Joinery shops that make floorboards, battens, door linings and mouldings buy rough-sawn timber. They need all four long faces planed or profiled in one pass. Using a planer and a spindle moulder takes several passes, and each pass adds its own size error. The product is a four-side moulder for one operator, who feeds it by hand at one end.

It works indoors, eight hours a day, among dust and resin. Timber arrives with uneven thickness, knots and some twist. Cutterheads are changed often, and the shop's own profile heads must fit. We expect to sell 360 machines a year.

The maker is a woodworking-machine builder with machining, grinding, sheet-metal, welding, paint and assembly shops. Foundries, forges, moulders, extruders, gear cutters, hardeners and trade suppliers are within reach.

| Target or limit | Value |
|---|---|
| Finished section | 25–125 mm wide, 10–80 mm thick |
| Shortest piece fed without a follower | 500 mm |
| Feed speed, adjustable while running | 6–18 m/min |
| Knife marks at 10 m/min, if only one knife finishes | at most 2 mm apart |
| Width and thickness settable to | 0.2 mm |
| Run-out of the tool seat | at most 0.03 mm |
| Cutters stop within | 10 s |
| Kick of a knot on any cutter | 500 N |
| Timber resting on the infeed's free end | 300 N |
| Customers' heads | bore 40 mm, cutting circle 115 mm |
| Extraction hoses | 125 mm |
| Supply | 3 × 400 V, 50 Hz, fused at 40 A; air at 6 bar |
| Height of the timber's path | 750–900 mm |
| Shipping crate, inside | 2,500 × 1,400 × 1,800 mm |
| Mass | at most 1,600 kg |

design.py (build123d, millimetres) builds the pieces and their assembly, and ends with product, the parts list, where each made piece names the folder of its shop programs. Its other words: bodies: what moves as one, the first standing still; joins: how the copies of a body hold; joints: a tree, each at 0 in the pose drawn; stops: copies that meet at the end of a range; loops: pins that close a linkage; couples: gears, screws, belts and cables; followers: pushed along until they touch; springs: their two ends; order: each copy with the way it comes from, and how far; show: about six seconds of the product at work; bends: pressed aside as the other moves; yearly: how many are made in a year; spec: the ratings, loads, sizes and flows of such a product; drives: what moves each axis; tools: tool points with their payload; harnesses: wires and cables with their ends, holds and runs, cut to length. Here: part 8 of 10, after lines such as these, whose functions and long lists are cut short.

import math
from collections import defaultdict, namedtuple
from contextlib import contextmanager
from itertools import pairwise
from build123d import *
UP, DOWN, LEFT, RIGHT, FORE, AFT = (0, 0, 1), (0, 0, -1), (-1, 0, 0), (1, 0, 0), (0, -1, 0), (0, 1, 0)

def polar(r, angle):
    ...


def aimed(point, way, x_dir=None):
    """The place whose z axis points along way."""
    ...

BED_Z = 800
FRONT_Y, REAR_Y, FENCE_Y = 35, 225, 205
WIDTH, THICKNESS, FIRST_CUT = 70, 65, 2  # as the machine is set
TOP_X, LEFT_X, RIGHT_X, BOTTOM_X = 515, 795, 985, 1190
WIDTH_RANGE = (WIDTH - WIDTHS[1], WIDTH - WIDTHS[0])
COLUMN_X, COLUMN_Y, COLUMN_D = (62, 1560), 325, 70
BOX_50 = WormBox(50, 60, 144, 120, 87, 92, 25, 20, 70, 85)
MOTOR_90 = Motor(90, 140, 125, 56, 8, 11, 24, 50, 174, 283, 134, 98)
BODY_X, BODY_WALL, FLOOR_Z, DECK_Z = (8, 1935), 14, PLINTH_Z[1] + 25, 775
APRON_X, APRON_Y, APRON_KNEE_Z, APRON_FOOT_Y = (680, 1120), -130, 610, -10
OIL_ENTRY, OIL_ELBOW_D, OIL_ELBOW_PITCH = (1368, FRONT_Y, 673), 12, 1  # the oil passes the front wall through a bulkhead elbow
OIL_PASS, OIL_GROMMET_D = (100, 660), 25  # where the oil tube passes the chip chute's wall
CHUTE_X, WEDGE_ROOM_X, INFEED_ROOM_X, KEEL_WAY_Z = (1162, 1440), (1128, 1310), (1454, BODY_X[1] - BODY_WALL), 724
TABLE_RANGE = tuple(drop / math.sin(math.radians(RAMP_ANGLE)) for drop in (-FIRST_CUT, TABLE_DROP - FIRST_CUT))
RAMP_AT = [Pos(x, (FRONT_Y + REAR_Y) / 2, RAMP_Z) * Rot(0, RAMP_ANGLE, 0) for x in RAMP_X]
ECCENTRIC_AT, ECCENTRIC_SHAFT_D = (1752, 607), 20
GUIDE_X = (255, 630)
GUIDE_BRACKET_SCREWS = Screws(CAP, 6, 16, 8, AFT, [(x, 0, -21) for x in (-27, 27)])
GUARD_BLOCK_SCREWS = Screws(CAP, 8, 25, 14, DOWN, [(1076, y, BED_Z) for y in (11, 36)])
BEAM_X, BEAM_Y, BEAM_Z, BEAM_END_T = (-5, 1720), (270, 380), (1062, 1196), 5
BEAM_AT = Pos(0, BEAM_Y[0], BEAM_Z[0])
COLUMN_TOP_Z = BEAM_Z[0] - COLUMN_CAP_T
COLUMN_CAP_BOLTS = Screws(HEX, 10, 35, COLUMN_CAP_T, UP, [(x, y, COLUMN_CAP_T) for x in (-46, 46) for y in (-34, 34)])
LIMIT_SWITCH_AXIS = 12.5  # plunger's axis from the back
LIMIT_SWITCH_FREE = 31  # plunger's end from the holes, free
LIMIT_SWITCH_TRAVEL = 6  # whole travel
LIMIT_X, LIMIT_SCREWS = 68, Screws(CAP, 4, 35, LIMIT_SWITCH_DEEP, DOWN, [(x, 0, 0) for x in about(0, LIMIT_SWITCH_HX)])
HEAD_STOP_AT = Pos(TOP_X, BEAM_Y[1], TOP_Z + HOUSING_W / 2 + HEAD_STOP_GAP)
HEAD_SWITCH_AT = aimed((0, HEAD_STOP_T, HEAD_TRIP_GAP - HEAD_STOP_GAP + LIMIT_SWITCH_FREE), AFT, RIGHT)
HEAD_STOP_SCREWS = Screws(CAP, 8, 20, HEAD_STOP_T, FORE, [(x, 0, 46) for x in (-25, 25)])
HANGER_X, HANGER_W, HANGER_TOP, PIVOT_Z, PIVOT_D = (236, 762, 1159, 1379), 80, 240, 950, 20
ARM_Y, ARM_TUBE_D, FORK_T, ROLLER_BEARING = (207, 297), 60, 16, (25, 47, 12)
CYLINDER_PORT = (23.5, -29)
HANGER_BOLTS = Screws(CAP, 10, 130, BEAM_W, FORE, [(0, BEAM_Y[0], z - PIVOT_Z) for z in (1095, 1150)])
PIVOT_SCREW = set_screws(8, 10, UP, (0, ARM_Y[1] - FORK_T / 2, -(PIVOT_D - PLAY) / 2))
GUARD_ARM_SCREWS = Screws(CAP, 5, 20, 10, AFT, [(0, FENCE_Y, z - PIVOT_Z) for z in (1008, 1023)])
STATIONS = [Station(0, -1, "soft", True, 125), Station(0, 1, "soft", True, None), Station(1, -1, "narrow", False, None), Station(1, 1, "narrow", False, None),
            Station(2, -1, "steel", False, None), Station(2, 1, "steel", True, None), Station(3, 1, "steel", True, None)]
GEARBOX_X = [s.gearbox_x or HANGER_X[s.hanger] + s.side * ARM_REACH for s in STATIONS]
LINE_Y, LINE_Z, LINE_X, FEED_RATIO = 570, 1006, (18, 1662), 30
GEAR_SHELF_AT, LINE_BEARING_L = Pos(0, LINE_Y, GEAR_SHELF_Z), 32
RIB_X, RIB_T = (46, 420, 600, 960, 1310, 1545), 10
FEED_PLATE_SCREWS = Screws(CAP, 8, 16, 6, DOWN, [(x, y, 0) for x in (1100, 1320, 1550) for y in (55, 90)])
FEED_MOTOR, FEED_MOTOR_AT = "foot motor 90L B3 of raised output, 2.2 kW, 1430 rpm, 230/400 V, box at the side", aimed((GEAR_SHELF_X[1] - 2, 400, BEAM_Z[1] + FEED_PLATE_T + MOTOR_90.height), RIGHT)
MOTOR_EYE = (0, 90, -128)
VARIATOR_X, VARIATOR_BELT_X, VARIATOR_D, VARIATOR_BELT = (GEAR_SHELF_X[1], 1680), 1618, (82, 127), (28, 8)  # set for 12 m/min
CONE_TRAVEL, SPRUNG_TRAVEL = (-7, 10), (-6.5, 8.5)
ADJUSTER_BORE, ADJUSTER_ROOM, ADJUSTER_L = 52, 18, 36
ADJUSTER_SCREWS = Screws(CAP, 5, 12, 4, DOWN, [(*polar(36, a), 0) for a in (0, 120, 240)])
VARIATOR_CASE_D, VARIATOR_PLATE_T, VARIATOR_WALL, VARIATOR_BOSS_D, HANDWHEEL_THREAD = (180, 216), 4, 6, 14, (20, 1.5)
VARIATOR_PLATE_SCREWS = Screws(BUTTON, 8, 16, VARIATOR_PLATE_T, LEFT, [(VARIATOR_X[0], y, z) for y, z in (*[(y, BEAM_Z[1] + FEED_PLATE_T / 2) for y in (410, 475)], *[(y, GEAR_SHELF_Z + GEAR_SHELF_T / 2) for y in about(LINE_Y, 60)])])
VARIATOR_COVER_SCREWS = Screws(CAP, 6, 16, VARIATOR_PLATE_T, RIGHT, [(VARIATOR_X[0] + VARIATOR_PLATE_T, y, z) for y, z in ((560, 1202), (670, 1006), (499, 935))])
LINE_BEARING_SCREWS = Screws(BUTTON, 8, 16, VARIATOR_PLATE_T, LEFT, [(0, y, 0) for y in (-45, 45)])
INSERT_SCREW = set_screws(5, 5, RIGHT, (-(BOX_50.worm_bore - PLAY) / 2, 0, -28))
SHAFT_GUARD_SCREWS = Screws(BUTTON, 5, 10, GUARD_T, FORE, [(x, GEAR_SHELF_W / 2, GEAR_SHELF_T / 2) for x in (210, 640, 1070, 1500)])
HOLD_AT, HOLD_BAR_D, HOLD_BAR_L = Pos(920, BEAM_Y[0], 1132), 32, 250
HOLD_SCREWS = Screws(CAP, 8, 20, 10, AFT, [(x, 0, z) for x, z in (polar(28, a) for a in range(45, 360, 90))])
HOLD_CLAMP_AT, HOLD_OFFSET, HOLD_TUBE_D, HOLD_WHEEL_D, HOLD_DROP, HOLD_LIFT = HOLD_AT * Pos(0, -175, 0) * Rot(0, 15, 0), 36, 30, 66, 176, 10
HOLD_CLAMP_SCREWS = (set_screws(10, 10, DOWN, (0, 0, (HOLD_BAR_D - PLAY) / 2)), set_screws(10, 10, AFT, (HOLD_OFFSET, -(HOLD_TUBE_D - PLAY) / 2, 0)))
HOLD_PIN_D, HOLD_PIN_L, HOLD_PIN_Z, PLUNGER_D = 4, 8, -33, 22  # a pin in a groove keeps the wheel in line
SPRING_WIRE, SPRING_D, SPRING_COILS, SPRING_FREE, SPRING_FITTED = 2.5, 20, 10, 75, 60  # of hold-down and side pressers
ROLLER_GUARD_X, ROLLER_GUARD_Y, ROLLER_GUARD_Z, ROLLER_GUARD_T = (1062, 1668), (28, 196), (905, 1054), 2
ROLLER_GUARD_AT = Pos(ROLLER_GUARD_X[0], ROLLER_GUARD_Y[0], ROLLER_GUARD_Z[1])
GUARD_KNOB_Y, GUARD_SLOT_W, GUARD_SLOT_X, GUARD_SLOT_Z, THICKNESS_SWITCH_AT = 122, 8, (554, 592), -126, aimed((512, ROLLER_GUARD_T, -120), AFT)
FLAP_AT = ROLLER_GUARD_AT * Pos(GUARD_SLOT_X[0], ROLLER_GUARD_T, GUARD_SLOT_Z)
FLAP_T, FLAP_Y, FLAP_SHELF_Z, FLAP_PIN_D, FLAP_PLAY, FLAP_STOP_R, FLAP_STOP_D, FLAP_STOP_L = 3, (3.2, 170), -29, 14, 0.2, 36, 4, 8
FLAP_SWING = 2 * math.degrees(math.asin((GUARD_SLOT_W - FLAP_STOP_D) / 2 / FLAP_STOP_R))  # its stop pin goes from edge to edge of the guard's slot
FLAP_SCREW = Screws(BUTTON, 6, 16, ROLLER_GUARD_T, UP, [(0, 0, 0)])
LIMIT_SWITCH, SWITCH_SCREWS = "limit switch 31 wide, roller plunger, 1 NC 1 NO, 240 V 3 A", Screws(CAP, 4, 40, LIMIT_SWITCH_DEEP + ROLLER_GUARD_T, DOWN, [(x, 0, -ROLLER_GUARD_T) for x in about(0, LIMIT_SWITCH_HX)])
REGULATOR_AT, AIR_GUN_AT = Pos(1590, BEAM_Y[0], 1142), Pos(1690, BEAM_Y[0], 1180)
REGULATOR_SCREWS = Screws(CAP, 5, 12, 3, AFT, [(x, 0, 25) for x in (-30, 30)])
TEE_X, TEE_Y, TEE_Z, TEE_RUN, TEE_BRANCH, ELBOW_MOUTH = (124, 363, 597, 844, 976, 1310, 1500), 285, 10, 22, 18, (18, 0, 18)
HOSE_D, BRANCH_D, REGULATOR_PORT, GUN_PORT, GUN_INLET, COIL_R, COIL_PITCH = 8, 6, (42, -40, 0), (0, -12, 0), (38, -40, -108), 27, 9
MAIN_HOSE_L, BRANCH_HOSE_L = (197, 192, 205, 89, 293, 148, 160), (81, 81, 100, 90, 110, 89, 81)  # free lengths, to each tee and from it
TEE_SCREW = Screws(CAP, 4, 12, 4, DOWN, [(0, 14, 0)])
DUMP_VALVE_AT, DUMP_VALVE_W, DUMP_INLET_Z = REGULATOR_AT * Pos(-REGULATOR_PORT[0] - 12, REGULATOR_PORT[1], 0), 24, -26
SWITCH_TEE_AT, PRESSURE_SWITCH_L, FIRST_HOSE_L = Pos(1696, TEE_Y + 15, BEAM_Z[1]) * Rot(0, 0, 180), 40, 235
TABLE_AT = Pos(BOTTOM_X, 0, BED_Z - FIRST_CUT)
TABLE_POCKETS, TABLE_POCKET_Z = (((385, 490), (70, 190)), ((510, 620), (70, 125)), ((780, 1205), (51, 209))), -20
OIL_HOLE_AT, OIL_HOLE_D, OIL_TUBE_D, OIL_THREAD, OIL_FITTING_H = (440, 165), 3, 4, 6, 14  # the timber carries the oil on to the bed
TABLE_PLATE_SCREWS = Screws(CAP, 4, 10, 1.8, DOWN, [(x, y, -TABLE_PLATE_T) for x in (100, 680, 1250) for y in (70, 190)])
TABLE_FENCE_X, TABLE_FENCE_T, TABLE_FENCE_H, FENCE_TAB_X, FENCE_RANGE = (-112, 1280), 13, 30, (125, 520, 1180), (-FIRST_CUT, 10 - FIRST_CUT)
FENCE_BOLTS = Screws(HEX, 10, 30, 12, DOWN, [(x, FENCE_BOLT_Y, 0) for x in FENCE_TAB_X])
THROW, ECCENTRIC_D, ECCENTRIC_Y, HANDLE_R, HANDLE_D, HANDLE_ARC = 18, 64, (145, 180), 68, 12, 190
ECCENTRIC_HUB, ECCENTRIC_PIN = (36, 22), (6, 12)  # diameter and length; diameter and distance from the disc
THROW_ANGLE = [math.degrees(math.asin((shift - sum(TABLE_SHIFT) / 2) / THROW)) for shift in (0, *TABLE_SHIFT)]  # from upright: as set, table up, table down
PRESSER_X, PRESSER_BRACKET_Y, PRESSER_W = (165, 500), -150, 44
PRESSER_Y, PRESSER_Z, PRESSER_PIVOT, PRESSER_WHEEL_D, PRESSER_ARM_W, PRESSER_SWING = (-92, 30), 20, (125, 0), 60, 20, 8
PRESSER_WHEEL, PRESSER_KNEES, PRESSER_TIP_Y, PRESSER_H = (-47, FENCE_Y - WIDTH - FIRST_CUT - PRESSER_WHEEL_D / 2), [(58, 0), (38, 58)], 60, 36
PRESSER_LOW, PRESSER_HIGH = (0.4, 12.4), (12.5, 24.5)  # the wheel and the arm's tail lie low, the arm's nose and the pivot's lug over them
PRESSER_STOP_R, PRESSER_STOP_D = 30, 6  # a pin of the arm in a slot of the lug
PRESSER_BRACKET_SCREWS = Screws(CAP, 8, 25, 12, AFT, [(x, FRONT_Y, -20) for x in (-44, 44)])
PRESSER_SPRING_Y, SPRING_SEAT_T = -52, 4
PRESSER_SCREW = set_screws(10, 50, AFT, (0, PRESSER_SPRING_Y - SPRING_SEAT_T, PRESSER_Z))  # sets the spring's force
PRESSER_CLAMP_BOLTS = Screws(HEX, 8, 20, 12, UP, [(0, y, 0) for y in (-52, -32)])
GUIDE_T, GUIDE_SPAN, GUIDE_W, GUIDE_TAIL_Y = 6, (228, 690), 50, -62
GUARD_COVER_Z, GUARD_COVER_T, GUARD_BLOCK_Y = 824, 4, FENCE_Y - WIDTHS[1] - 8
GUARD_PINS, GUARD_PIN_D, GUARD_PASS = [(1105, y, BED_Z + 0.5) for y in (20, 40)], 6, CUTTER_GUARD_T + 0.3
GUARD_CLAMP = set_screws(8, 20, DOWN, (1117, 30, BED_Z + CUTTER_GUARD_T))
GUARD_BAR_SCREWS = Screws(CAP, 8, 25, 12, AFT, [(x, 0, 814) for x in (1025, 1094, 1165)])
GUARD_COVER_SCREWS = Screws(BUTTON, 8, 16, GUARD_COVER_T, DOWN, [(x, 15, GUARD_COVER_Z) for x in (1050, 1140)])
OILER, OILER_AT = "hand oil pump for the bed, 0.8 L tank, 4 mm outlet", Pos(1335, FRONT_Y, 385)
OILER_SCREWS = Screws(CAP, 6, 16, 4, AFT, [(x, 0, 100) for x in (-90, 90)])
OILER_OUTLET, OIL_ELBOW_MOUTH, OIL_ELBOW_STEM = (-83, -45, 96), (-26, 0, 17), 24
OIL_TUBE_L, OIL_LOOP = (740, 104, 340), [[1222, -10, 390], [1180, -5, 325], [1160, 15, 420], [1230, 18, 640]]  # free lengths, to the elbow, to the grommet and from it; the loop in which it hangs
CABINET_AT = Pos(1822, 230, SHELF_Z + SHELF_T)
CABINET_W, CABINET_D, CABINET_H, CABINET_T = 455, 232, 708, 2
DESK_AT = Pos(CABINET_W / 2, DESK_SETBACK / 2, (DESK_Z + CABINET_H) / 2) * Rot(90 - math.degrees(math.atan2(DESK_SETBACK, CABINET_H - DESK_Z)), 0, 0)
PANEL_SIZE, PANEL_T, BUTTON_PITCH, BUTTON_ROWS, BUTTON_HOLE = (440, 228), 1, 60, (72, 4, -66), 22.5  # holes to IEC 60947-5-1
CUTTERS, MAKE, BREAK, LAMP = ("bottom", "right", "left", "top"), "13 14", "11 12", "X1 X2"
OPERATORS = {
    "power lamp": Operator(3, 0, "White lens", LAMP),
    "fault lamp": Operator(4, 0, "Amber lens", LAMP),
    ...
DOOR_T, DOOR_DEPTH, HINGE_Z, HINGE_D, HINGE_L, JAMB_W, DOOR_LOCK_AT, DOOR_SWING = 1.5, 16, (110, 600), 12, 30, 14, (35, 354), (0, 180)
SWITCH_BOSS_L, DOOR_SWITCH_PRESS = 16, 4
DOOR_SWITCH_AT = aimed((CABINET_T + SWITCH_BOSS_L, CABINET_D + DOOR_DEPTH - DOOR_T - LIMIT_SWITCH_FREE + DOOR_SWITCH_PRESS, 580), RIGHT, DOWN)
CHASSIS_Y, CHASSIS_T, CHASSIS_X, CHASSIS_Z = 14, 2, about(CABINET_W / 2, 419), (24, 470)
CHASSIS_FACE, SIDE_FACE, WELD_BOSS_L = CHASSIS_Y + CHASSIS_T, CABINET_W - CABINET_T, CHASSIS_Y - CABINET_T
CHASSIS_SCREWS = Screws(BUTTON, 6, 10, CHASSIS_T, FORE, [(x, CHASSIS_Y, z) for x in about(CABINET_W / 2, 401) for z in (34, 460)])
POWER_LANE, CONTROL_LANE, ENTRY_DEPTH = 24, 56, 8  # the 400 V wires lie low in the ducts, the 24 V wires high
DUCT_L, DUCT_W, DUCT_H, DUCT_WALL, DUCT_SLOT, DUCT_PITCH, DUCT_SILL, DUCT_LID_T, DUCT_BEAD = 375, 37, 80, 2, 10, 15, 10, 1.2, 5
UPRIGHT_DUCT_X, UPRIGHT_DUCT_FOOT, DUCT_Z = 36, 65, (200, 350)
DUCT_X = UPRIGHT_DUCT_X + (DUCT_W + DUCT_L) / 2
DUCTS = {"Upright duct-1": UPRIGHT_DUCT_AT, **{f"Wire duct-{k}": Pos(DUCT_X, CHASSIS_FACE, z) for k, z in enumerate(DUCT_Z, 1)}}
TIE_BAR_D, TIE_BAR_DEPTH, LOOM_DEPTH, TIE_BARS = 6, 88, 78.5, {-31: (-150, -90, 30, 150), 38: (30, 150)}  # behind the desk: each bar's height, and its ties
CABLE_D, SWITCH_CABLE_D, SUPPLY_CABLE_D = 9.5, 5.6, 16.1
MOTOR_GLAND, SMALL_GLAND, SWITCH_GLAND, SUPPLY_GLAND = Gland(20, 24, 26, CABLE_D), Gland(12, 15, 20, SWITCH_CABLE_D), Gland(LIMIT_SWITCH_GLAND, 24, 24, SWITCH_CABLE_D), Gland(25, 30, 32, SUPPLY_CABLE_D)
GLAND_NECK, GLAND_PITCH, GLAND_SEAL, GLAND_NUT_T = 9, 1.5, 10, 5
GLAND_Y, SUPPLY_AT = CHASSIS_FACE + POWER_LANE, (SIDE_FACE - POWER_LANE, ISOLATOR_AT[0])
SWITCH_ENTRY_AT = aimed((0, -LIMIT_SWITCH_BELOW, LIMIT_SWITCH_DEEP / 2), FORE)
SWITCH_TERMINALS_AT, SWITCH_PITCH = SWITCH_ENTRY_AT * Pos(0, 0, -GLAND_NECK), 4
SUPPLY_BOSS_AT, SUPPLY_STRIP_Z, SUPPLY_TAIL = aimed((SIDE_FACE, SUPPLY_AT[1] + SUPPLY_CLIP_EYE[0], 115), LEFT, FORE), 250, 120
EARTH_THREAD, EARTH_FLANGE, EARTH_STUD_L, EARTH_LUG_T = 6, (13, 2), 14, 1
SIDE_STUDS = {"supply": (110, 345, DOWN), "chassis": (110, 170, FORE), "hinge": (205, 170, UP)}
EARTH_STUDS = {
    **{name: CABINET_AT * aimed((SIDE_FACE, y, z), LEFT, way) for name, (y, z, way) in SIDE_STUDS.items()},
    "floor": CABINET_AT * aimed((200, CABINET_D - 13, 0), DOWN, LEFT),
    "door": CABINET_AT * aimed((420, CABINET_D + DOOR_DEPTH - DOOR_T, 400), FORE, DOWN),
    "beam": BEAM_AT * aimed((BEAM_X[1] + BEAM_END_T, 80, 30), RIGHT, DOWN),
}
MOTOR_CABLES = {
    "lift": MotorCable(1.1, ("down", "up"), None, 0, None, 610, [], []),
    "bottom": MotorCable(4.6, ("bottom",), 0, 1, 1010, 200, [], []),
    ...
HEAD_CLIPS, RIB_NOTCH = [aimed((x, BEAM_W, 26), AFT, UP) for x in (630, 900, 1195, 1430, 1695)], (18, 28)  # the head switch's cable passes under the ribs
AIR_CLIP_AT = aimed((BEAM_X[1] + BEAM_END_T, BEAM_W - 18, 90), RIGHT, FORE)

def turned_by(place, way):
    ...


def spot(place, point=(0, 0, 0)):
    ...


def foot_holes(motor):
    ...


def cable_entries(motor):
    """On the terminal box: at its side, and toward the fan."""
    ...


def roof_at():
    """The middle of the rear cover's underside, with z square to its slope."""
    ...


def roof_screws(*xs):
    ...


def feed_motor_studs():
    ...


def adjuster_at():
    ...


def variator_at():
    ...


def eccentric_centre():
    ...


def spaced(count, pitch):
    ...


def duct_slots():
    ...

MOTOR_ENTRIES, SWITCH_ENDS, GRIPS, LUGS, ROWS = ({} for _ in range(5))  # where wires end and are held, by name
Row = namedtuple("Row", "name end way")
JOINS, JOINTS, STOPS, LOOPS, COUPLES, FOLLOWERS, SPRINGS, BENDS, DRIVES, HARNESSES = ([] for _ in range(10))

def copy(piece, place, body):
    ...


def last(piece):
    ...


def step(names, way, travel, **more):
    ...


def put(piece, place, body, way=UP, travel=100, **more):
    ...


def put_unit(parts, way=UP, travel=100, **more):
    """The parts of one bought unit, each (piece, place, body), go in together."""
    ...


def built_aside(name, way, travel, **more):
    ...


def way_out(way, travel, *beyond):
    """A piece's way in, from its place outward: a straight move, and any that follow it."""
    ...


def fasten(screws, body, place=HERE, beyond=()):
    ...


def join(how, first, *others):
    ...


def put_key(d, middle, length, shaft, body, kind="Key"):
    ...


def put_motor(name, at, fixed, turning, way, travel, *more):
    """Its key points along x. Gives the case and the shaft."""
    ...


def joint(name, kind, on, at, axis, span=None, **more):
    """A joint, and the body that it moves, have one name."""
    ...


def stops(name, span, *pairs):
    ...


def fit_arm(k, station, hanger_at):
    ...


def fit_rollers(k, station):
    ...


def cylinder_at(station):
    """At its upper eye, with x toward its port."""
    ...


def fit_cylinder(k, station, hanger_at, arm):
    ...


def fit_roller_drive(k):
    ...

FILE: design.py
def fit_variator():
    line, case_at = aimed((0, LINE_Y, LINE_Z), RIGHT, UP), variator_at()
    with built_aside("line shaft unit", RIGHT, 1700):
        shaft = put("Line shaft", line, "line shaft")
        for x in GEARBOX_X:
            put_key(BOX_50.worm_bore, x, 40, line, "line shaft")
    join("clamp", put("Collar 20", line * Pos(0, 0, GEARBOX_X[0] - BOX_50.length / 2 - 12), "line shaft", LEFT), shaft)
    plate_at = Pos(0, BEAM_Y[0], BEAM_Z[1])
    put("Shaft guard", GEAR_SHELF_AT, "beam", **way_out(AFT, 3, (0, 0, -48), (0, 150, 0)))
    fasten(SHAFT_GUARD_SCREWS, "beam", GEAR_SHELF_AT)
    put("Rear cover", BEAM_AT, "beam", turned_by(roof_at(), UP), 250)
    fasten(roof_screws(*RIB_X), "beam", BEAM_AT)
    put("Feed motor plate", plate_at, "beam")
    fasten(FEED_PLATE_SCREWS, "beam", plate_at)
    fasten(feed_motor_studs(), "beam")
    by = put_motor("Feed motor", FEED_MOTOR_AT, "beam", "feed motor", UP, 100)
    for x, y, z in foot_holes(MOTOR_90):
        put("Nut M8", FEED_MOTOR_AT * aimed((x, y + MOTOR_90.foot, z), AFT, UP), "beam", path=[[0, 0, 9.5], [0, x, 0]])
    MOTOR_ENTRIES["feed"] = by[0], FEED_MOTOR_AT * Rot(0, 0, -90) * cable_entries(MOTOR_90)[0]
    put("Eye bolt", Pos(spot(FEED_MOTOR_AT, MOTOR_EYE)), "beam")
    bearing_at = Pos(VARIATOR_X[0], LINE_Y, LINE_Z)
    with built_aside("variator plate unit", RIGHT, 200):
        put("Variator plate", case_at, "beam")
        put_unit([("Line bearing housing", bearing_at, "beam"), ("Line bearing insert", line * Pos(0, 0, VARIATOR_X[0]), "line shaft")], LEFT)
        fasten(LINE_BEARING_SCREWS, "beam", bearing_at)
    fasten(VARIATOR_PLATE_SCREWS, "beam")
    fasten(INSERT_SCREW, "line shaft", line * Pos(0, 0, VARIATOR_X[0]))
    put_key(BOX_50.worm_bore, VARIATOR_BELT_X, 40, line, "line shaft")
    driver_at = FEED_MOTOR_AT * Pos(0, 0, VARIATOR_BELT_X - spot(FEED_MOTOR_AT)[0])
    driver, cone = put_unit([("Adjustable pulley", driver_at, "feed motor"), ("Sliding cone", driver_at, "sliding cone")], RIGHT, 150)
    join("clamp", driver, by[1])
    driven_at = line * Pos(0, 0, VARIATOR_BELT_X)
    driven, sprung = put_unit([("Sprung pulley", driven_at, "line shaft"), ("Sprung cone", driven_at, "sprung cone")], RIGHT, 150)
    join("clamp", driven, shaft)
    band = put("Variator belt", aimed(spot(driver_at), RIGHT, Vector(VARIATOR_BELT_X, LINE_Y, LINE_Z) - Vector(spot(driver_at))), "beam", in_place="wound")
    put("Variator cover", case_at, "beam", RIGHT, 160)
    for place, way in zip(VARIATOR_COVER_SCREWS.places, (UP, AFT, DOWN)):
        fasten(VARIATOR_COVER_SCREWS._replace(places=[place]), "beam", beyond=[Vector(way) * 150])
    housing = put("Handwheel housing", adjuster_at(), "beam", RIGHT)
    fasten(ADJUSTER_SCREWS, "beam", adjuster_at())
    wheel = put("Speed handwheel", adjuster_at(), "speed handwheel", RIGHT)
    joint("line shaft", "hinge", "beam", spot(line, (0, 0, GEARBOX_X[-1])), RIGHT)
    joint("feed motor", "hinge", "beam", spot(FEED_MOTOR_AT), RIGHT)
    turns = [travel * 360 / HANDWHEEL_THREAD[1] for travel in CONE_TRAVEL]
    joint("speed handwheel", "screw", "beam", spot(adjuster_at(), (0, 0, ADJUSTER_L)), RIGHT, turns, pitch=HANDWHEEL_THREAD[1], comes_out=True)
    stops("speed handwheel", turns[:1], (wheel, housing))
    joint("sliding cone", "slide", "feed motor", spot(driver_at, (0, 0, 25)), RIGHT, CONE_TRAVEL)
    FOLLOWERS.append({"joint": "sliding cone", "between": [cone, wheel], "toward": 1})  # the belt's wedge keeps it against the spindle
    joint("sprung cone", "slide", "line shaft", spot(driven_at, (0, 0, -15)), RIGHT, SPRUNG_TRAVEL, holds_by="load")
    stops("sprung cone", SPRUNG_TRAVEL, (sprung, driven))
    BENDS.extend([band, pusher] for pusher in (cone, sprung))
    COUPLES.append({"follows": "feed motor", "drive": "line shaft", "between": [driver, driven], "belt": band})
    DRIVES.append({"joint": "feed", "by": by, "rated": 84, "peak": 160, "speed": 191, "brake": False})  # what one gearbox bears; 12 m/min as the variator is set


def fit_hold_down():
    tube_at = HOLD_CLAMP_AT * Pos(HOLD_OFFSET, 0, 0)
    up, down, axle = turned_by(tube_at, UP), turned_by(tube_at, DOWN), tube_at * aimed((0, 10, -HOLD_DROP), AFT)
    with built_aside("hold-down arm", FORE, 100):
        join("weld", *[put(piece, HOLD_AT * aimed((0, 0, 0), FORE), "beam", FORE) for piece in ("Hold-down flange", "Hold-down bar")])
    fasten(HOLD_SCREWS, "beam", HOLD_AT)
    with built_aside("hold-down unit", FORE, 200):
        put("Hold-down clamp", HOLD_CLAMP_AT, "beam")
        tube = put("Hold-down tube", tube_at, "beam", up)
        spring = put("Pressure spring", tube_at * Pos(0, 0, 30), "beam", down, 150)
        plunger = put("Hold-down plunger", tube_at, "hold-down", down, 220)
        join("press", put(f"Dowel {HOLD_PIN_D}x{HOLD_PIN_L}", tube_at * aimed((0, 8, HOLD_PIN_Z), AFT), "beam", AFT, 10), tube)
        knob = put("Star knob", tube_at * Pos(0, 0, 140), "hold-down", up)
        put("Hold-down wheel", axle, "hold-down wheel", AFT, 30)
        put("Axle screw", axle, "hold-down", AFT, 50)
    for screw in HOLD_CLAMP_SCREWS:
        fasten(screw, "beam", HOLD_CLAMP_AT)
    joint("hold-down", "slide", "beam", spot(tube_at), up, (0, HOLD_LIFT))
    joint("hold-down wheel", "hinge", "hold-down", spot(axle, (0, 0, 10)), AFT)
    stops("hold-down", (0, HOLD_LIFT), (knob, tube), (plunger, tube))
    SPRINGS.append({"copy": spring, "from": ["hold-down", spot(tube_at, (0, 0, 30))], "to": ["beam", spot(tube_at, (0, 0, 90))]})


def lay_hose(name, d, length, first, second, *points, **holds):
    """Each end is a fitting, its mouth, and the way out of it."""
    ends = {key: {"on": on, "by": "fitting", "at": list(at), "out": list(out)} for key, (on, at, out) in (("in", first), ("out", second))}
    HARNESSES.append({"name": name, "ends": ends, "holds": holds, "runs": [["in", length, *points, "out"]],
                      "cables": [{"kind": {8: "black PU hose 8x5", 6: "black PU hose 6x4", 4: "white PU hose 4x2.5"}[d], "d": d, "from": "in", "to": "out"}]})


def fit_air():
    """One regulator feeds all seven cylinders through a line of tees on the beam."""
    gauge = REGULATOR_AT * aimed((0, -61, 0), FORE)
    body, knob = put_unit([("Regulator", REGULATOR_AT, "beam"), ("Regulator knob", REGULATOR_AT * Pos(0, REGULATOR_PORT[1], 24), "beam")], FORE)
    fasten(REGULATOR_SCREWS, "beam", REGULATOR_AT)
    join("press", knob, body)
    valve, handle = put_unit([("Dump valve", DUMP_VALVE_AT, "beam"), ("Dump knob", DUMP_VALVE_AT, "dump valve")], **way_out(LEFT, 16, (0, -200, 0)))
    join("press", valve, body)
    joint("dump valve", "hinge", "beam", spot(DUMP_VALVE_AT, (0, -10, 0)), AFT, (0, 90), holds_by=[handle, valve])
    join("press", *put_unit([("Gauge case", gauge, "beam"), ("Gauge dial", gauge * Pos(0, 0, 33), "beam")], FORE))
    gun = put("Blow gun", AIR_GUN_AT, "beam", FORE)
    put("Gun peg", AIR_GUN_AT * aimed((0, 0, 0), FORE), "beam", FORE)
    join("press", put("Recoil hose", REGULATOR_AT, "beam", path=[[0, 0, -97], [0, -300, 0]]), body, gun)
    tee, switch_at = put("Air tee", SWITCH_TEE_AT, "beam", UP, 5), SWITCH_TEE_AT * aimed((0, -TEE_BRANCH, TEE_Z), FORE)
    fasten(TEE_SCREW, "beam", SWITCH_TEE_AT)
    switch = join("press", put("Pressure switch", switch_at, "beam", AFT, 20), tee)
    SWITCH_ENDS["air"] = wire_end(switch, "lead", switch_at * Pos(0, 0, PRESSURE_SWITCH_L))
    GRIPS["air clips"] = [put_small_clip(BEAM_AT * AIR_CLIP_AT, "beam")]
    lay_hose("Air feed", HOSE_D, FIRST_HOSE_L, (body, spot(REGULATOR_AT, REGULATOR_PORT), RIGHT), (tee, spot(SWITCH_TEE_AT, (-TEE_RUN, 0, TEE_Z)), RIGHT), *[spot(AIR_GUN_AT, p) for p in ((-8, -22, -40), (50, -12, -34), (75, 10, 0))])
    source = tee, spot(SWITCH_TEE_AT, (TEE_RUN, 0, TEE_Z)), LEFT
    for k in range(len(STATIONS), 0, -1):
        tee_at, elbow_at = Pos(TEE_X[k - 1], TEE_Y, BEAM_Z[1]), cylinder_at(STATIONS[k - 1]) * Pos(CYLINDER_PORT[0], 0, CYLINDER_PORT[1])
        tee = put("Air tee", tee_at, "beam", UP, 5)
        fasten(TEE_SCREW, "beam", tee_at)
        elbow = put("Air elbow", elbow_at, f"cylinder {k}", **way_out(turned_by(elbow_at, RIGHT), 10, (0, 0, 200)))
        lay_hose(f"Air main {k}", HOSE_D, MAIN_HOSE_L[k - 1], source, (tee, spot(tee_at, (TEE_RUN, 0, TEE_Z)), RIGHT))
        lay_hose(f"Air branch {k}", BRANCH_D, BRANCH_HOSE_L[k - 1], (tee, spot(tee_at, (0, -TEE_BRANCH, TEE_Z)), FORE), (elbow, spot(elbow_at, ELBOW_MOUTH), turned_by(elbow_at, UP)))
        source = tee, spot(tee_at, (-TEE_RUN, 0, TEE_Z)), LEFT
    join("press", put("Air plug", aimed(source[1], LEFT), "beam", LEFT, 20), source[0])


def fit_roller_guard():
    for x in HANGER_X[2:]:
        put("Guard arm", Pos(x, 0, PIVOT_Z), "beam", FORE, 200)
        fasten(GUARD_ARM_SCREWS, "beam", Pos(x, 0, PIVOT_Z))
    switch_at, pin_at = ROLLER_GUARD_AT * THICKNESS_SWITCH_AT, FLAP_AT * aimed((0, 0, 0), AFT)
    stop_at = pin_at * Pos(*polar(FLAP_STOP_R, -FLAP_SWING / 2), FLAP_Y[0] + FLAP_T - FLAP_STOP_L)
    with built_aside("roller guard unit", FORE, 250):
        guard = put("Roller guard", ROLLER_GUARD_AT, "beam")
        put("Switch plate", switch_at, "beam", FORE)
        switch, plunger = put_unit([("Limit switch body", switch_at, "beam"), ("Limit switch plunger", switch_at, "thickness limit")], AFT)
        fasten(SWITCH_SCREWS, "beam", switch_at)
        put_switch_gland("thickness", switch, switch_at, "beam")
        pin = put("Flap pin", pin_at, "beam", AFT, 30)
        fasten(FLAP_SCREW, "beam", pin_at)
        with built_aside("trip flap unit", AFT, 200):
            flap = put("Trip flap", FLAP_AT, "trip flap")
            stop = join("press", put(f"Dowel {FLAP_STOP_D}x{FLAP_STOP_L}", stop_at, "trip flap", FORE, 10), flap)
        join("clamp", put(f"Collar {FLAP_PIN_D}", pin_at * Pos(0, 0, FLAP_Y[1] + FLAP_PLAY), "beam", AFT, 20), pin)
    joint("trip flap", "hinge", "beam", spot(FLAP_AT, (0, FLAP_Y[0] + FLAP_T / 2, 0)), AFT, (0, FLAP_SWING), holds_by="load")
    stops("trip flap", (0, FLAP_SWING), (stop, guard))
    joint("thickness limit", "slide", "beam", spot(switch_at, (0, LIMIT_SWITCH_FREE, LIMIT_SWITCH_AXIS)), UP, (0, LIMIT_SWITCH_TRAVEL))
    FOLLOWERS.append({"joint": "thickness limit", "between": [plunger, flap], "toward": -1})
    step([copy("Ball knob", Pos(x, GUARD_KNOB_Y, ROLLER_GUARD_Z[1]), "beam") for x in HANGER_X[2:]], UP, 30)


def fit_head_switch():
    at = HEAD_STOP_AT * HEAD_SWITCH_AT
    put("Head stop", HEAD_STOP_AT, "beam", DOWN)
    fasten(HEAD_STOP_SCREWS, "beam", HEAD_STOP_AT)
    switch, plunger = put_unit([("Limit switch body", at, "beam"), ("Limit switch plunger", at, "head limit")], UP)
    fasten(LIMIT_SCREWS, "beam", at)
    put_switch_gland("head", switch, at, "beam")
    joint("head limit", "slide", "beam", spot(at, (0, LIMIT_SWITCH_FREE, LIMIT_SWITCH_AXIS)), UP, (0, LIMIT_SWITCH_TRAVEL))
    FOLLOWERS.append({"joint": "head limit", "between": [plunger, last("Spindle saddle")], "toward": -1})
    GRIPS["head clips"] = [put_small_clip(BEAM_AT * place, "beam") for place in HEAD_CLIPS]


def fit_beam():
    with built_aside("feed beam", UP, 600):
        tube = put("Beam tube", BEAM_AT, "beam")
        weld_stud("beam", join("weld", put("Beam cap", BEAM_AT * Pos(BEAM_X[1], 0, 0), "beam", RIGHT), tube), "beam")
        ribs = [join("weld", put("Beam rib", BEAM_AT * Pos(x, 0, 0), "beam", AFT), tube) for x in RIB_X]
        join("weld", put("Gearbox shelf", GEAR_SHELF_AT, "beam", DOWN), *ribs)
        join("weld", put("Beam end plate", BEAM_AT * Pos(BEAM_X[0], 0, 0), "beam", LEFT), tube)
        fit_head_switch()
        for n, x in enumerate(HANGER_X):
            at, stations = Pos(x, 0, PIVOT_Z), [(k, station) for k, station in enumerate(STATIONS, 1) if station.hanger == n]
            put("Hanger", at, "beam", FORE)
            fasten(HANGER_BOLTS, "beam", at)
            arms = [fit_arm(k, station, at) for k, station in stations]
            if len(arms) == 1:
                put("Pivot spacer", at * aimed((0, ARM_Y[0] + FORK_T, 0), AFT), "beam", LEFT, 60)
            put("Pivot pin", at * aimed((0, FENCE_Y, 0), AFT), "beam", FORE)
            fasten(PIVOT_SCREW, "beam", at)
            for (k, station), arm in zip(stations, arms):
                fit_cylinder(k, station, at, arm)
                fit_roller_drive(k)
                if station.roller != "soft":
                    fit_rollers(k, station)
        fit_variator()
        fit_hold_down()
    for x in COLUMN_X:
        fasten(COLUMN_CAP_BOLTS, "beam", Pos(x, COLUMN_Y, COLUMN_TOP_Z), [(0, -400, 0)])
    for k, station in enumerate(STATIONS, 1):
        if station.roller == "soft":
            fit_rollers(k, station)
    fit_air()
    fit_roller_guard()


def fit_infeed_table():
    lever, shaft_at = "table lever", aimed((ECCENTRIC_AT[0], FRONT_Y, ECCENTRIC_AT[1]), AFT, Vector(eccentric_centre()) - Vector(ECCENTRIC_AT[0], sum(ECCENTRIC_Y) / 2, ECCENTRIC_AT[1]))
    eccentric = put("Eccentric", shaft_at * Pos(0, 0, sum(ECCENTRIC_Y) / 2 - FRONT_Y), lever, UP, 250)
    with built_aside("table lever unit", FORE, 220):
        shaft = put("Eccentric shaft", shaft_at, lever)
        disc = join("weld", put("Handle disc", shaft_at * Pos(0, 0, -5), lever, FORE), shaft)
        join("weld", put("Table handle", aimed((ECCENTRIC_AT[0], FRONT_Y - 11, ECCENTRIC_AT[1]), FORE) * Rot(0, 0, -105), lever, FORE), disc)
    join("press", put("Dowel 6x36", shaft_at * aimed((-ECCENTRIC_HUB[0] / 2, 0, ECCENTRIC_Y[0] - ECCENTRIC_PIN[1] - FRONT_Y), RIGHT), lever, turned_by(shaft_at, RIGHT), 60), eccentric, shaft)
    washer = put("Large washer", shaft_at * Pos(0, 0, REAR_Y - FRONT_Y), lever, AFT)
    put("Small lever", shaft_at * Pos(0, 0, REAR_Y - FRONT_Y + 2.5) * Rot(0, 0, 230), lever, AFT)
    with built_aside("infeed table unit", UP, 300):
        put("Infeed table", TABLE_AT, "table")
        put("Oil fitting", TABLE_AT * aimed((*OIL_HOLE_AT, TABLE_POCKET_Z), DOWN), "table", DOWN, 60)
        put("Table plate", TABLE_AT, "table")
        fasten(TABLE_PLATE_SCREWS, "table", TABLE_AT)
    screws = [put("Way screw", place * Rot(180, 0, 0), "table", turned_by(place, DOWN), 45) for place in RAMP_AT]
    swing = [a - THROW_ANGLE[0] for a in THROW_ANGLE[1:]]
    joint("table", "slide", "frame", spot(RAMP_AT[0]), turned_by(RAMP_AT[0], RIGHT), TABLE_RANGE)
    joint(lever, "hinge", "frame", spot(shaft_at), AFT, swing, holds_by=[washer, "Body-1"])
    LOOPS.append({"type": "slot", "between": ["table", lever], "at": list(eccentric_centre()), "axis": list(AFT), "along": list(UP)})
    stops(lever, swing, (screws[0], "Body-1"))

    with built_aside("infeed fence unit", UP, 100):
        fence = put("Infeed fence", TABLE_AT * Pos(0, FENCE_Y + FIRST_CUT, 0), "fence")
        tabs = [join("weld", put("Fence tab", TABLE_AT * Pos(place), "fence", AFT), fence) for place in FENCE_BOLTS.places]
    bolts = fasten(FENCE_BOLTS, "table", TABLE_AT)
    joint("fence", "slide", "table", spot(TABLE_AT, FENCE_BOLTS.places[0]), AFT, FENCE_RANGE, holds_by=[bolts[0], tabs[0]])
    stops("fence", FENCE_RANGE, (tabs[0], bolts[0]))


def fit_presser(k, x):
    at, slide, arm_body, plunger_body, wheel_body = TABLE_AT * Pos(x, 0, 0), f"presser slide {k}", f"presser {k}", f"presser plunger {k}", f"presser wheel {k}"
    pivot, axle, seat = at * Pos(*PRESSER_PIVOT, 0), at * Pos(*PRESSER_WHEEL, 0), at * aimed((0, PRESSER_SPRING_Y, PRESSER_Z), AFT)
    bracket = put("Presser bracket", at, "table", FORE)
    fasten(PRESSER_BRACKET_SCREWS, "table", at)
    with built_aside(f"presser unit {k}", UP, 100):
        housing = put("Presser housing", at, slide)
        lug = join("weld", put("Presser lug", pivot, slide, RIGHT, 30), housing)
        fasten(PRESSER_SCREW, slide, at)
        put(f"Nut M{PRESSER_SCREW.d}", at * aimed((0, PRESSER_Y[0], PRESSER_Z), FORE), slide, FORE, 20)
        put("Spring seat", seat * Pos(0, 0, -SPRING_SEAT_T), slide, AFT)
        spring = put("Pressure spring", seat, slide, AFT)
        plunger = put("Presser plunger", seat * Pos(0, 0, SPRING_FITTED), plunger_body, AFT)
        with built_aside(f"presser arm unit {k}", DOWN, 50):
            arm = put("Presser arm", pivot, arm_body)
            pin = join("press", put(f"Dowel {PRESSER_STOP_D}x16", pivot * Pos(-PRESSER_STOP_R, 0, PRESSER_LOW[1] - 9), arm_body, UP, 20), arm)
            put("Presser wheel", axle, wheel_body, DOWN, 20)
            put("Presser screw", axle * Pos(0, 0, PRESSER_LOW[1]), wheel_body, UP, 30)
        put("Presser screw", pivot * Pos(0, 0, PRESSER_LOW[1]), arm_body, UP, 30)
    bolts = fasten(PRESSER_CLAMP_BOLTS, slide, at)
    joint(slide, "slide", "table", spot(at, PRESSER_CLAMP_BOLTS.places[0]), AFT, WIDTH_RANGE, holds_by=[bolts[0], bracket])
    stops(slide, WIDTH_RANGE, *[(bolt, bracket) for bolt in bolts])
    joint(arm_body, "hinge", slide, spot(pivot, (0, 0, sum(PRESSER_HIGH) / 2)), UP, (0, PRESSER_SWING), holds_by="load")
    stops(arm_body, (0, PRESSER_SWING), (pin, lug))
    joint(wheel_body, "hinge", arm_body, spot(axle, (0, 0, sum(PRESSER_HIGH) / 2)), UP)
    joint(plunger_body, "slide", slide, spot(at, (0, 20, PRESSER_Z)), AFT, (-20, 0))
    FOLLOWERS.append({"joint": plunger_body, "between": [plunger, arm], "toward": 1})
    SPRINGS.append({"copy": spring, "from": [slide, spot(seat)], "to": [plunger_body, spot(seat, (0, 0, SPRING_FITTED))]})


def fit_guides():
    for k, x in enumerate(PRESSER_X, 1):
        fit_presser(k, x)
    at = Pos(APRON_X[1], 0, BED_Z)
    guard = put("Cutter guard", Pos(BOTTOM_X, 0, BED_Z), "cutter guard")
    with built_aside("guard block unit", UP, 100):
        holder = put("Guard block", at, "frame")
        pins = [join("press", put(f"Dowel {GUARD_PIN_D}x16", Pos(place), "frame", DOWN, 20), holder) for place in GUARD_PINS]
    fasten(GUARD_BLOCK_SCREWS, "frame")
    clamp = fasten(GUARD_CLAMP, "frame")[0]
    put("Guard bar", at, "frame")
    fasten(GUARD_BAR_SCREWS, "frame")
    put("Guard cover", Pos(APRON_X[1], 0, GUARD_COVER_Z), "frame")
    fasten(GUARD_COVER_SCREWS, "frame")
    joint("cutter guard", "slide", "frame", GUARD_PINS[0], AFT, WIDTH_RANGE, holds_by=[clamp, guard])
    stops("cutter guard", WIDTH_RANGE, *[(guard, pin) for pin in pins[::-1]])

def fit_oiler():
    """A stroke of its pump sends oil through a tube to the top of the infeed table."""
    lid = put_unit([("Oiler lid", OILER_AT, "frame"), ("Oiler tank", OILER_AT, "frame"), ("Oiler knob", OILER_AT * Pos(35, -52, 104), "frame")], FORE)[0]
    fasten(OILER_SCREWS, "frame", OILER_AT)
    entry, wall = aimed(OIL_ENTRY, FORE), aimed((CHUTE_X[1], *OIL_PASS), RIGHT)
    elbow = put("Oil elbow", entry, "frame", FORE, 40)
    grommet = join("press", put("Tube grommet", wall, "frame", **way_out(RIGHT, 16, (0, 0, -60), (170, 0, 0), (0, 0, -180))), "Body-1")
    fitting = spot(TABLE_AT, (*OIL_HOLE_AT, TABLE_POCKET_Z - OIL_FITTING_H))
    lay_hose("Oil tube", OIL_TUBE_D, OIL_TUBE_L[0], (lid, spot(OILER_AT, OILER_OUTLET), LEFT), (elbow, spot(entry, OIL_ELBOW_MOUTH), LEFT), *OIL_LOOP)
    lay_hose("Table oil tube", OIL_TUBE_D, OIL_TUBE_L[1], (elbow, spot(entry, (0, 0, -OIL_ELBOW_STEM)), AFT), (last("Oil fitting"), fitting, DOWN), "wall", OIL_TUBE_L[2], [1570, 160, 585],
             wall=grip(grommet, wall, (0, 0, BODY_WALL / 2), UP))


def fit_side_guide():
    for x in GUIDE_X:
        put("Guide bracket", Pos(x, FRONT_Y, BED_Z), "frame", FORE)
        fasten(GUIDE_BRACKET_SCREWS, "frame", Pos(x, FRONT_Y, BED_Z))
    guide = put("Side guide", Pos(0, FENCE_Y - WIDTH, BED_Z), "side guide")
    levers = [put("Small lever", Pos(x, 0, BED_Z + GUIDE_T) * Rot(0, 0, turn), "frame") for x, turn in zip(GUIDE_X, (170, -20))]
    joint("side guide", "slide", "frame", (GUIDE_X[0], 0, BED_Z), AFT, WIDTH_RANGE, holds_by=[levers[0], guide])
    stops("side guide", WIDTH_RANGE, (guide, levers[0]))


# ---- Wiring


def wire_end(on, by, place, **more):
    """The wires leave along z of the place; their terminals lie along its x."""
    return {"on": on, "by": by, "at": spot(place), "out": list(turned_by(place, UP)), "row": list(turned_by(place, RIGHT)), **more}


def grip(by, place, point, along):
    return {"by": by, "at": spot(place, point), "along": list(turned_by(place, along))}


def add_row(device, on, by, names, pitch, place, way):
    """A row of terminals in the cabinet, and the way from it to the foot of the upright duct."""
    at = CABINET_AT * place
    end = wire_end(on, by, at, pins={name: spot(at, (x, 0, 0)) for name, x in zip(names, spaced(len(names), pitch))})
    ROWS.update({f"{device}.{name}": Row(f"{device} {names[0]}", end, [tuple(spot(place)), *way]) for name in names})


def down_the_duct(y, z):
    return [(UPRIGHT_DUCT_X, y, level) for level in (UPRIGHT_DUCT_FOOT + DUCT_L, *DUCT_Z[::-1], UPRIGHT_DUCT_FOOT) if level <= z]


def way_from_rail(piece, row):
    """Through the nearest slot of the duct that the row faces; from under the lowest rail, into the upright duct's foot."""
    (x, lane, z), out = row.position, turned_by(row, UP)[2]
    y = CHASSIS_FACE + (CONTROL_LANE if lane > GLAND_Y + 1 or piece == "Control terminals" else POWER_LANE)
    levels = [level for level in DUCT_Z if (level - z) * out > 0]
    if not levels:
        return [(x, y, CHASSIS_Z[0]), (UPRIGHT_DUCT_X, y, CHASSIS_Z[0]), *down_the_duct(y, UPRIGHT_DUCT_FOOT)]
    level = min(levels, key=lambda level: abs(level - z))
    slots = [u for u in (DUCT_X + u for u in duct_slots()[::-1]) if u < x + DUCT_PITCH / 2]
    return [(slots[0], y, level - out * (DUCT_W / 2 + 1.5)), *[(u, y, level) for u in slots], *down_the_duct(y, level)]


def on_bar(x, y):
    return tuple(spot(DESK_AT, (x, y, -LOOM_DEPTH)))


def way_from_desk(x, y):
    """Along the nearest tie bar; the wires of the upper one cross to the lower one beside the first lamp."""
    lower, upper = TIE_BARS
    half = BUTTON_PITCH // 2
    if y > upper:
        return [*[on_bar(u, upper) for u in range(x, -BUTTON_PITCH, -half)], *way_from_desk(-half, lower)]
    return [*[on_bar(u, lower) for u in range(x, -3 * BUTTON_PITCH - half, -half)], *down_the_duct(CHASSIS_FACE + CONTROL_LANE, CABINET_H)]


def way_between(first, second):
    a, b = ROWS[first].way, ROWS[second].way
    fork = next(point for point in a if point in b)
    return a[:a.index(fork)] + b[b.index(fork)::-1]


def dressed_run(way, names):
    """Bent by hand at the corners of its way, and at the mouth of a slot."""
    corners = [b for a, b, c in zip(way, way[1:], way[2:]) if a in names or c in names or math.dist(a, b) + math.dist(b, c) > math.dist(a, c) + 0.1]
    within = {"in": name for name, place in DUCTS.items() if not any(spot(place.inverse(), point)[2] for point in way)}
    return {"via": [names[way[0]], *[spot(CABINET_AT, point) for point in corners], names[way[-1]]], "dressed": True, **within}


def lay_loom(name, after, nets):
    """Each net is its name, wire, amps and the terminals that it passes in turn, in twin ferrules. The loom branches wherever its wires' ways part."""
    hops = [(net, first, second, wire, amps) for net, wire, amps, *terminals in nets for first, second in pairwise(terminals)]
    rows = {ROWS[terminal].way[0]: ROWS[terminal] for hop in hops for terminal in hop[1:3]}
    links = defaultdict(set)
    for _, first, second, _, _ in hops:
        for a, b in pairwise(way_between(first, second)):
            links[a].add(b)
            links[b].add(a)
    ties = {on_bar(x, bar): {"tie": f"Tie bar-{k}"} for k, bar in enumerate(TIE_BARS, 1) for x in TIE_BARS[bar]}
    holds = [point for point in sorted(links) if point in ties or len(links[point]) > 2]
    names = {**{point: row.name for point, row in rows.items()}, **{point: f"{'tie' if point in ties else 'branch'} {k}" for k, point in enumerate(holds, 1)}}
    runs = []
    for start in names:
        for way in ([start, point] for point in sorted(links[start])):
            while way[-1] not in names:
                way += links[way[-1]] - {way[-2]}
            if start < way[-1]:
                runs.append(dressed_run(way, names))
    pin = {terminal: f"{row.name}.{terminal.partition('.')[2]}" for terminal, row in ROWS.items()}
    HARNESSES.append({"name": name, "after": after, "ends": {row.name: row.end for row in rows.values()}, "runs": runs,
                      "holds": {names[point]: {**ties.get(point, {}), "at": spot(CABINET_AT, point), "along": list(UP if point[0] == UPRIGHT_DUCT_X else RIGHT)} for point in holds},
                      "wires": [[net, pin[first], pin[second], wire, amps] for net, first, second, wire, amps in hops]})


def wire_power(after):
    """Breaker to contactor to terminals; the second contactor of a pair swaps two phases."""
    wire, outputs = "1.5 mm2 black flex 600 V", []
    for motor, cable in MOTOR_CABLES.items():
        lay_loom(f"{motor.capitalize()} breaker wires", after, [(f"{motor} L{k}", wire, cable.amps, f"{motor} breaker.{2 * k}", *[f"{job} contactor.{2 * k - 1}" for job in cable.contactors]) for k in (1, 2, 3)])
        outputs += [(f"{motor} {core}", wire, cable.amps, *[f"{job} contactor.{pole}" for job, pole in zip(cable.contactors, poles)], f"{motor} terminals.{core}") for core, poles in zip("UVW", ("26", "44", "62"))]
    lay_loom("Contactor wires", after, [*outputs, *[(f"control L{k}", wire, 0.5, f"control breaker.{2 * k}", f"power supply.L{k}") for k in (1, 2)],
                                        ("PE", "1.5 mm2 green-yellow flex 600 V", 0, "power supply.PE", "lift terminals.PE")])


def control_nets():
    jobs = [job for cable in MOTOR_CABLES.values() for job in cable.contactors]
    spindles = [job for job in jobs if job in CUTTERS]
    nets = {
        "+24V": ["air terminals.1", "safety relay.13", "power supply.24V", "safety relay.41", "power lamp.X1", "door switch.11"],
        "0V": ["thickness terminals.PE", "power supply.0V", *[f"{job} contactor.A2" for job in jobs[::-1]], "safety relay.A2", "power lamp.X2", "fault lamp.X2", "main switch.C2"],
        "door open": ["door switch.12", "main switch.C1"],
        "fault": ["safety relay.42", "fault lamp.X1"],
        "safe": ["safety relay.14", *[f"{motor} stop.11" for motor in (*CUTTERS, "feed")], f"{spindles[0]} contactor.31"],
        "air healthy": ["air terminals.2", "lift breaker.13"],
        "cutters off": [f"{spindles[-1]} contactor.32", "reverse button.13", "up button.13", "down button.13"],
        **{f"S{pin}": [f"safety relay.S{pin}", f"emergency stop.{pin}"] for pin in OPERATORS["emergency stop"].terminals.split()},
        "reset": ["safety relay.S33", "control on.13"],
        "thickness in": ["feed stop.12", "thickness terminals.1"],
        "thickness out": ["thickness terminals.2", "forward button.13", "run or inch.13"],
        "run": ["run or inch.14", f"{spindles[0]} contactor.43"],
        "feed hold": [f"{spindles[-1]} contactor.44", "forward contactor.13"],
        "forward": ["forward button.14", "reverse contactor.21", "forward contactor.14"],
        "reverse": ["reverse button.14", "forward contactor.21"],
    }
    # Lost air or a tripped breaker takes the supply from the safety relay, and any contactor that sticks keeps it from being reset.
    for motor, onward in zip(MOTOR_CABLES, [*[f"{motor} breaker.13" for motor in MOTOR_CABLES][1:], "safety relay.A1"]):
        nets[f"{motor} healthy"] = [f"{motor} breaker.14", onward]
    mirrors = [f"{job} contactor.{2 if job in CUTTERS else 3}" for job in jobs]
    for k, hop in enumerate(zip(["control on.14", *[f"{mirror}2" for mirror in mirrors]], [*[f"{mirror}1" for mirror in mirrors], "safety relay.S34"]), 1):
        nets[f"reset {k}"] = hop
    # The feed latches only while all four cutters run; reverse, up and down work only while all four are off.
    for job, onward in pairwise(spindles):
        nets[f"{job} running"] = [f"{job} contactor.44", f"{onward} contactor.43"]
        nets[f"{job} off"] = [f"{job} contactor.32", f"{onward} contactor.31"]
    for cutter in CUTTERS:
        nets[f"{cutter} ready"] = [f"{cutter} stop.12", f"{cutter} start.13", f"{cutter} contactor.13"]
        nets[f"{cutter} coil"] = [f"{cutter} start.14", f"{cutter} contactor.A1", f"{cutter} contactor.14"]
    for job, other, limits in (("up", "down", ["upper"]), ("down", "up", ["lower", "head"])):
        sources = [f"{job} button.14", *[f"{limit} terminals.2" for limit in limits]]
        nets.update({f"{limit} in": [source, f"{limit} terminals.1"] for limit, source in zip(limits, sources)})
        nets[f"{limits[-1]} out"] = [sources[-1], f"{other} contactor.21"]
    for pair in (MOTOR_CABLES["lift"].contactors, MOTOR_CABLES["feed"].contactors):
        for job, other in (pair, pair[::-1]):
            nets[f"{job} coil"] = [f"{other} contactor.22", f"{job} contactor.A1"]
    return [(net, "0.75 mm2 blue flex", 2 if net in ("+24V", "0V", "safe") else 0.3, *terminals) for net, terminals in nets.items()]


def lay_earth(name, mm2, first, second, length, *points, **more):
    HARNESSES.append({"name": f"{name} earth wire", "ends": {"a": first, "b": second}, "holds": {}, "runs": [["a", length, *points, "b"]], "wires": [["PE", "a.1", "b.1", f"{mm2} mm2 green-yellow flex"]], **more})


def wire_supply(after):
    phases, amps = {"L1": "brown", "L2": "black", "L3": "grey"}, 31
    ends = {"mains": {"by": "open", "at": spot(CABINET_AT, (*SUPPLY_AT, -SUPPLY_TAIL)), "out": list(UP)},
            "strip": {"by": "strip", "at": spot(CABINET_AT, (*SUPPLY_AT, SUPPLY_STRIP_Z)), "along": list(UP)},
            "switch": ROWS["main switch.1"].end, "earth": LUGS["supply"]}
    cores = [[net, str(k), str(k), colour, amps * (net in phases)] for k, (net, colour) in enumerate({**phases, "PE": "green-yellow"}.items(), 1)]
    HARNESSES.append({"name": "Supply cable", "after": after, "ends": ends, "holds": {"gland": GRIPS["supply gland"], "clip": GRIPS["supply clip"]},
                      "runs": [["mains", 93, "gland", 142, "clip", 135, "strip"], ["strip", 105, "switch"], ["strip", 125, "earth"]],
                      "cables": [{"kind": "4x10 flex cable 600 V", "d": SUPPLY_CABLE_D, "from": "mains", "to": "strip", "cores": cores}],
                      "wires": [[net, f"strip.{k}", to, f"10 mm2 {colour} flex 600 V", load] for (net, k, _, colour, load), to in zip(cores, ("switch.1", "switch.3", "switch.5", "earth.1"))]})
    HARNESSES.append({"name": "Feeder wires", "after": after, "ends": {"switch": ROWS["main switch.2"].end, "comb": ROWS["comb.L1"].end}, "holds": {}, "runs": [["switch", 125, "comb"]],
                      "wires": [[f"bus L{k}", f"switch.{2 * k}", f"comb.L{k}", "10 mm2 black flex 600 V", amps] for k in (1, 2, 3)]})
    terminals = ROWS["feed terminals.PE"].end
    lay_earth("Chassis", 6, LUGS["chassis"], wire_end(terminals["on"], "ferrule", Pos(terminals["pins"]["PE"])), 85, after=after)


def weld_stud(name, wall, body="frame"):
    at = EARTH_STUDS[name]
    stud = join("weld", put("Earth stud", at, body, turned_by(at, UP), 30), wall)
    LUGS[name] = wire_end(stud, f"ring M{EARTH_THREAD}", at * aimed((0, 0, EARTH_FLANGE[1]), RIGHT, UP))


def put_earth_nut(name, body, *beyond):
    at = EARTH_STUDS[name] * Pos(0, 0, EARTH_FLANGE[1] + EARTH_LUG_T)
    put("Earth nut", at, body, turned_by(at, UP), 15, **way_out(turned_by(at, UP), 15, *beyond))


def put_gland(cable, piece, nut, gland, centre):
    at = CABINET_AT * aimed((*centre, 0), DOWN)
    GRIPS[f"{cable} gland"] = grip(put(piece, at, "frame", DOWN, 20), at, (0, 0, gland.height - GLAND_SEAL / 2), UP)
    put(nut, CABINET_AT * Pos(*centre, CABINET_T), "frame", UP, 20)


def put_switch_gland(name, switch, at, body):
    entry = at * SWITCH_ENTRY_AT
    GRIPS[f"{name} entry"] = grip(put("Switch gland", entry, body, turned_by(entry, UP), 15), entry, (0, 0, SWITCH_GLAND.height - GLAND_SEAL / 2), UP)
    SWITCH_ENDS[name] = wire_end(switch, "screw", at * SWITCH_TERMINALS_AT, pitch=SWITCH_PITCH)


def cabinet_hinges():
    return [CABINET_AT * Pos(CABINET_W + HINGE_D / 2 + 1, CABINET_D - HINGE_D / 2 - 1, z) for z in HINGE_Z]


def weld_cabinet():
    at = CABINET_AT
    shell = put("Cabinet shell", at, "frame")
    for x, _, z in CHASSIS_SCREWS.places:
        join("weld", put("Weld boss", at * aimed((x, CABINET_T, z), AFT), "frame", AFT, 250), shell)
    weld_stud("floor", shell)
    lock_side = join("weld", put("Cabinet side", at, "frame", LEFT), shell)
    hinge_side = join("weld", put("Cabinet switch side", at * Pos(SIDE_FACE, 0, 0), "frame", RIGHT), shell)
    for y in TIE_BARS:
        join("weld", put("Tie bar", at * DESK_AT * Pos(0, y, -TIE_BAR_DEPTH), "frame", AFT, 200), lock_side, hinge_side)
    join("weld", put("Weld boss", at * SUPPLY_BOSS_AT, "frame", AFT, 150), hinge_side)
    for name in SIDE_STUDS:
        weld_stud(name, hinge_side)
    for x, turn, side in ((CABINET_T, 0, lock_side), (SIDE_FACE, 180, hinge_side)):
        join("weld", put("Door jamb", at * Pos(x, CABINET_D, CABINET_H / 2) * Rot(0, turn, 0), "frame", AFT), side)
    for hinge in cabinet_hinges():
        join("weld", put("Hinge pin half", hinge, "frame", RIGHT), hinge_side)
    for place in LIMIT_SCREWS.places:
        join("weld", put("Switch boss", at * DOOR_SWITCH_AT * Pos(place) * Pos(0, 0, -SWITCH_BOSS_L), "frame", **way_out(RIGHT, 20, (0, 100, 0))), lock_side)
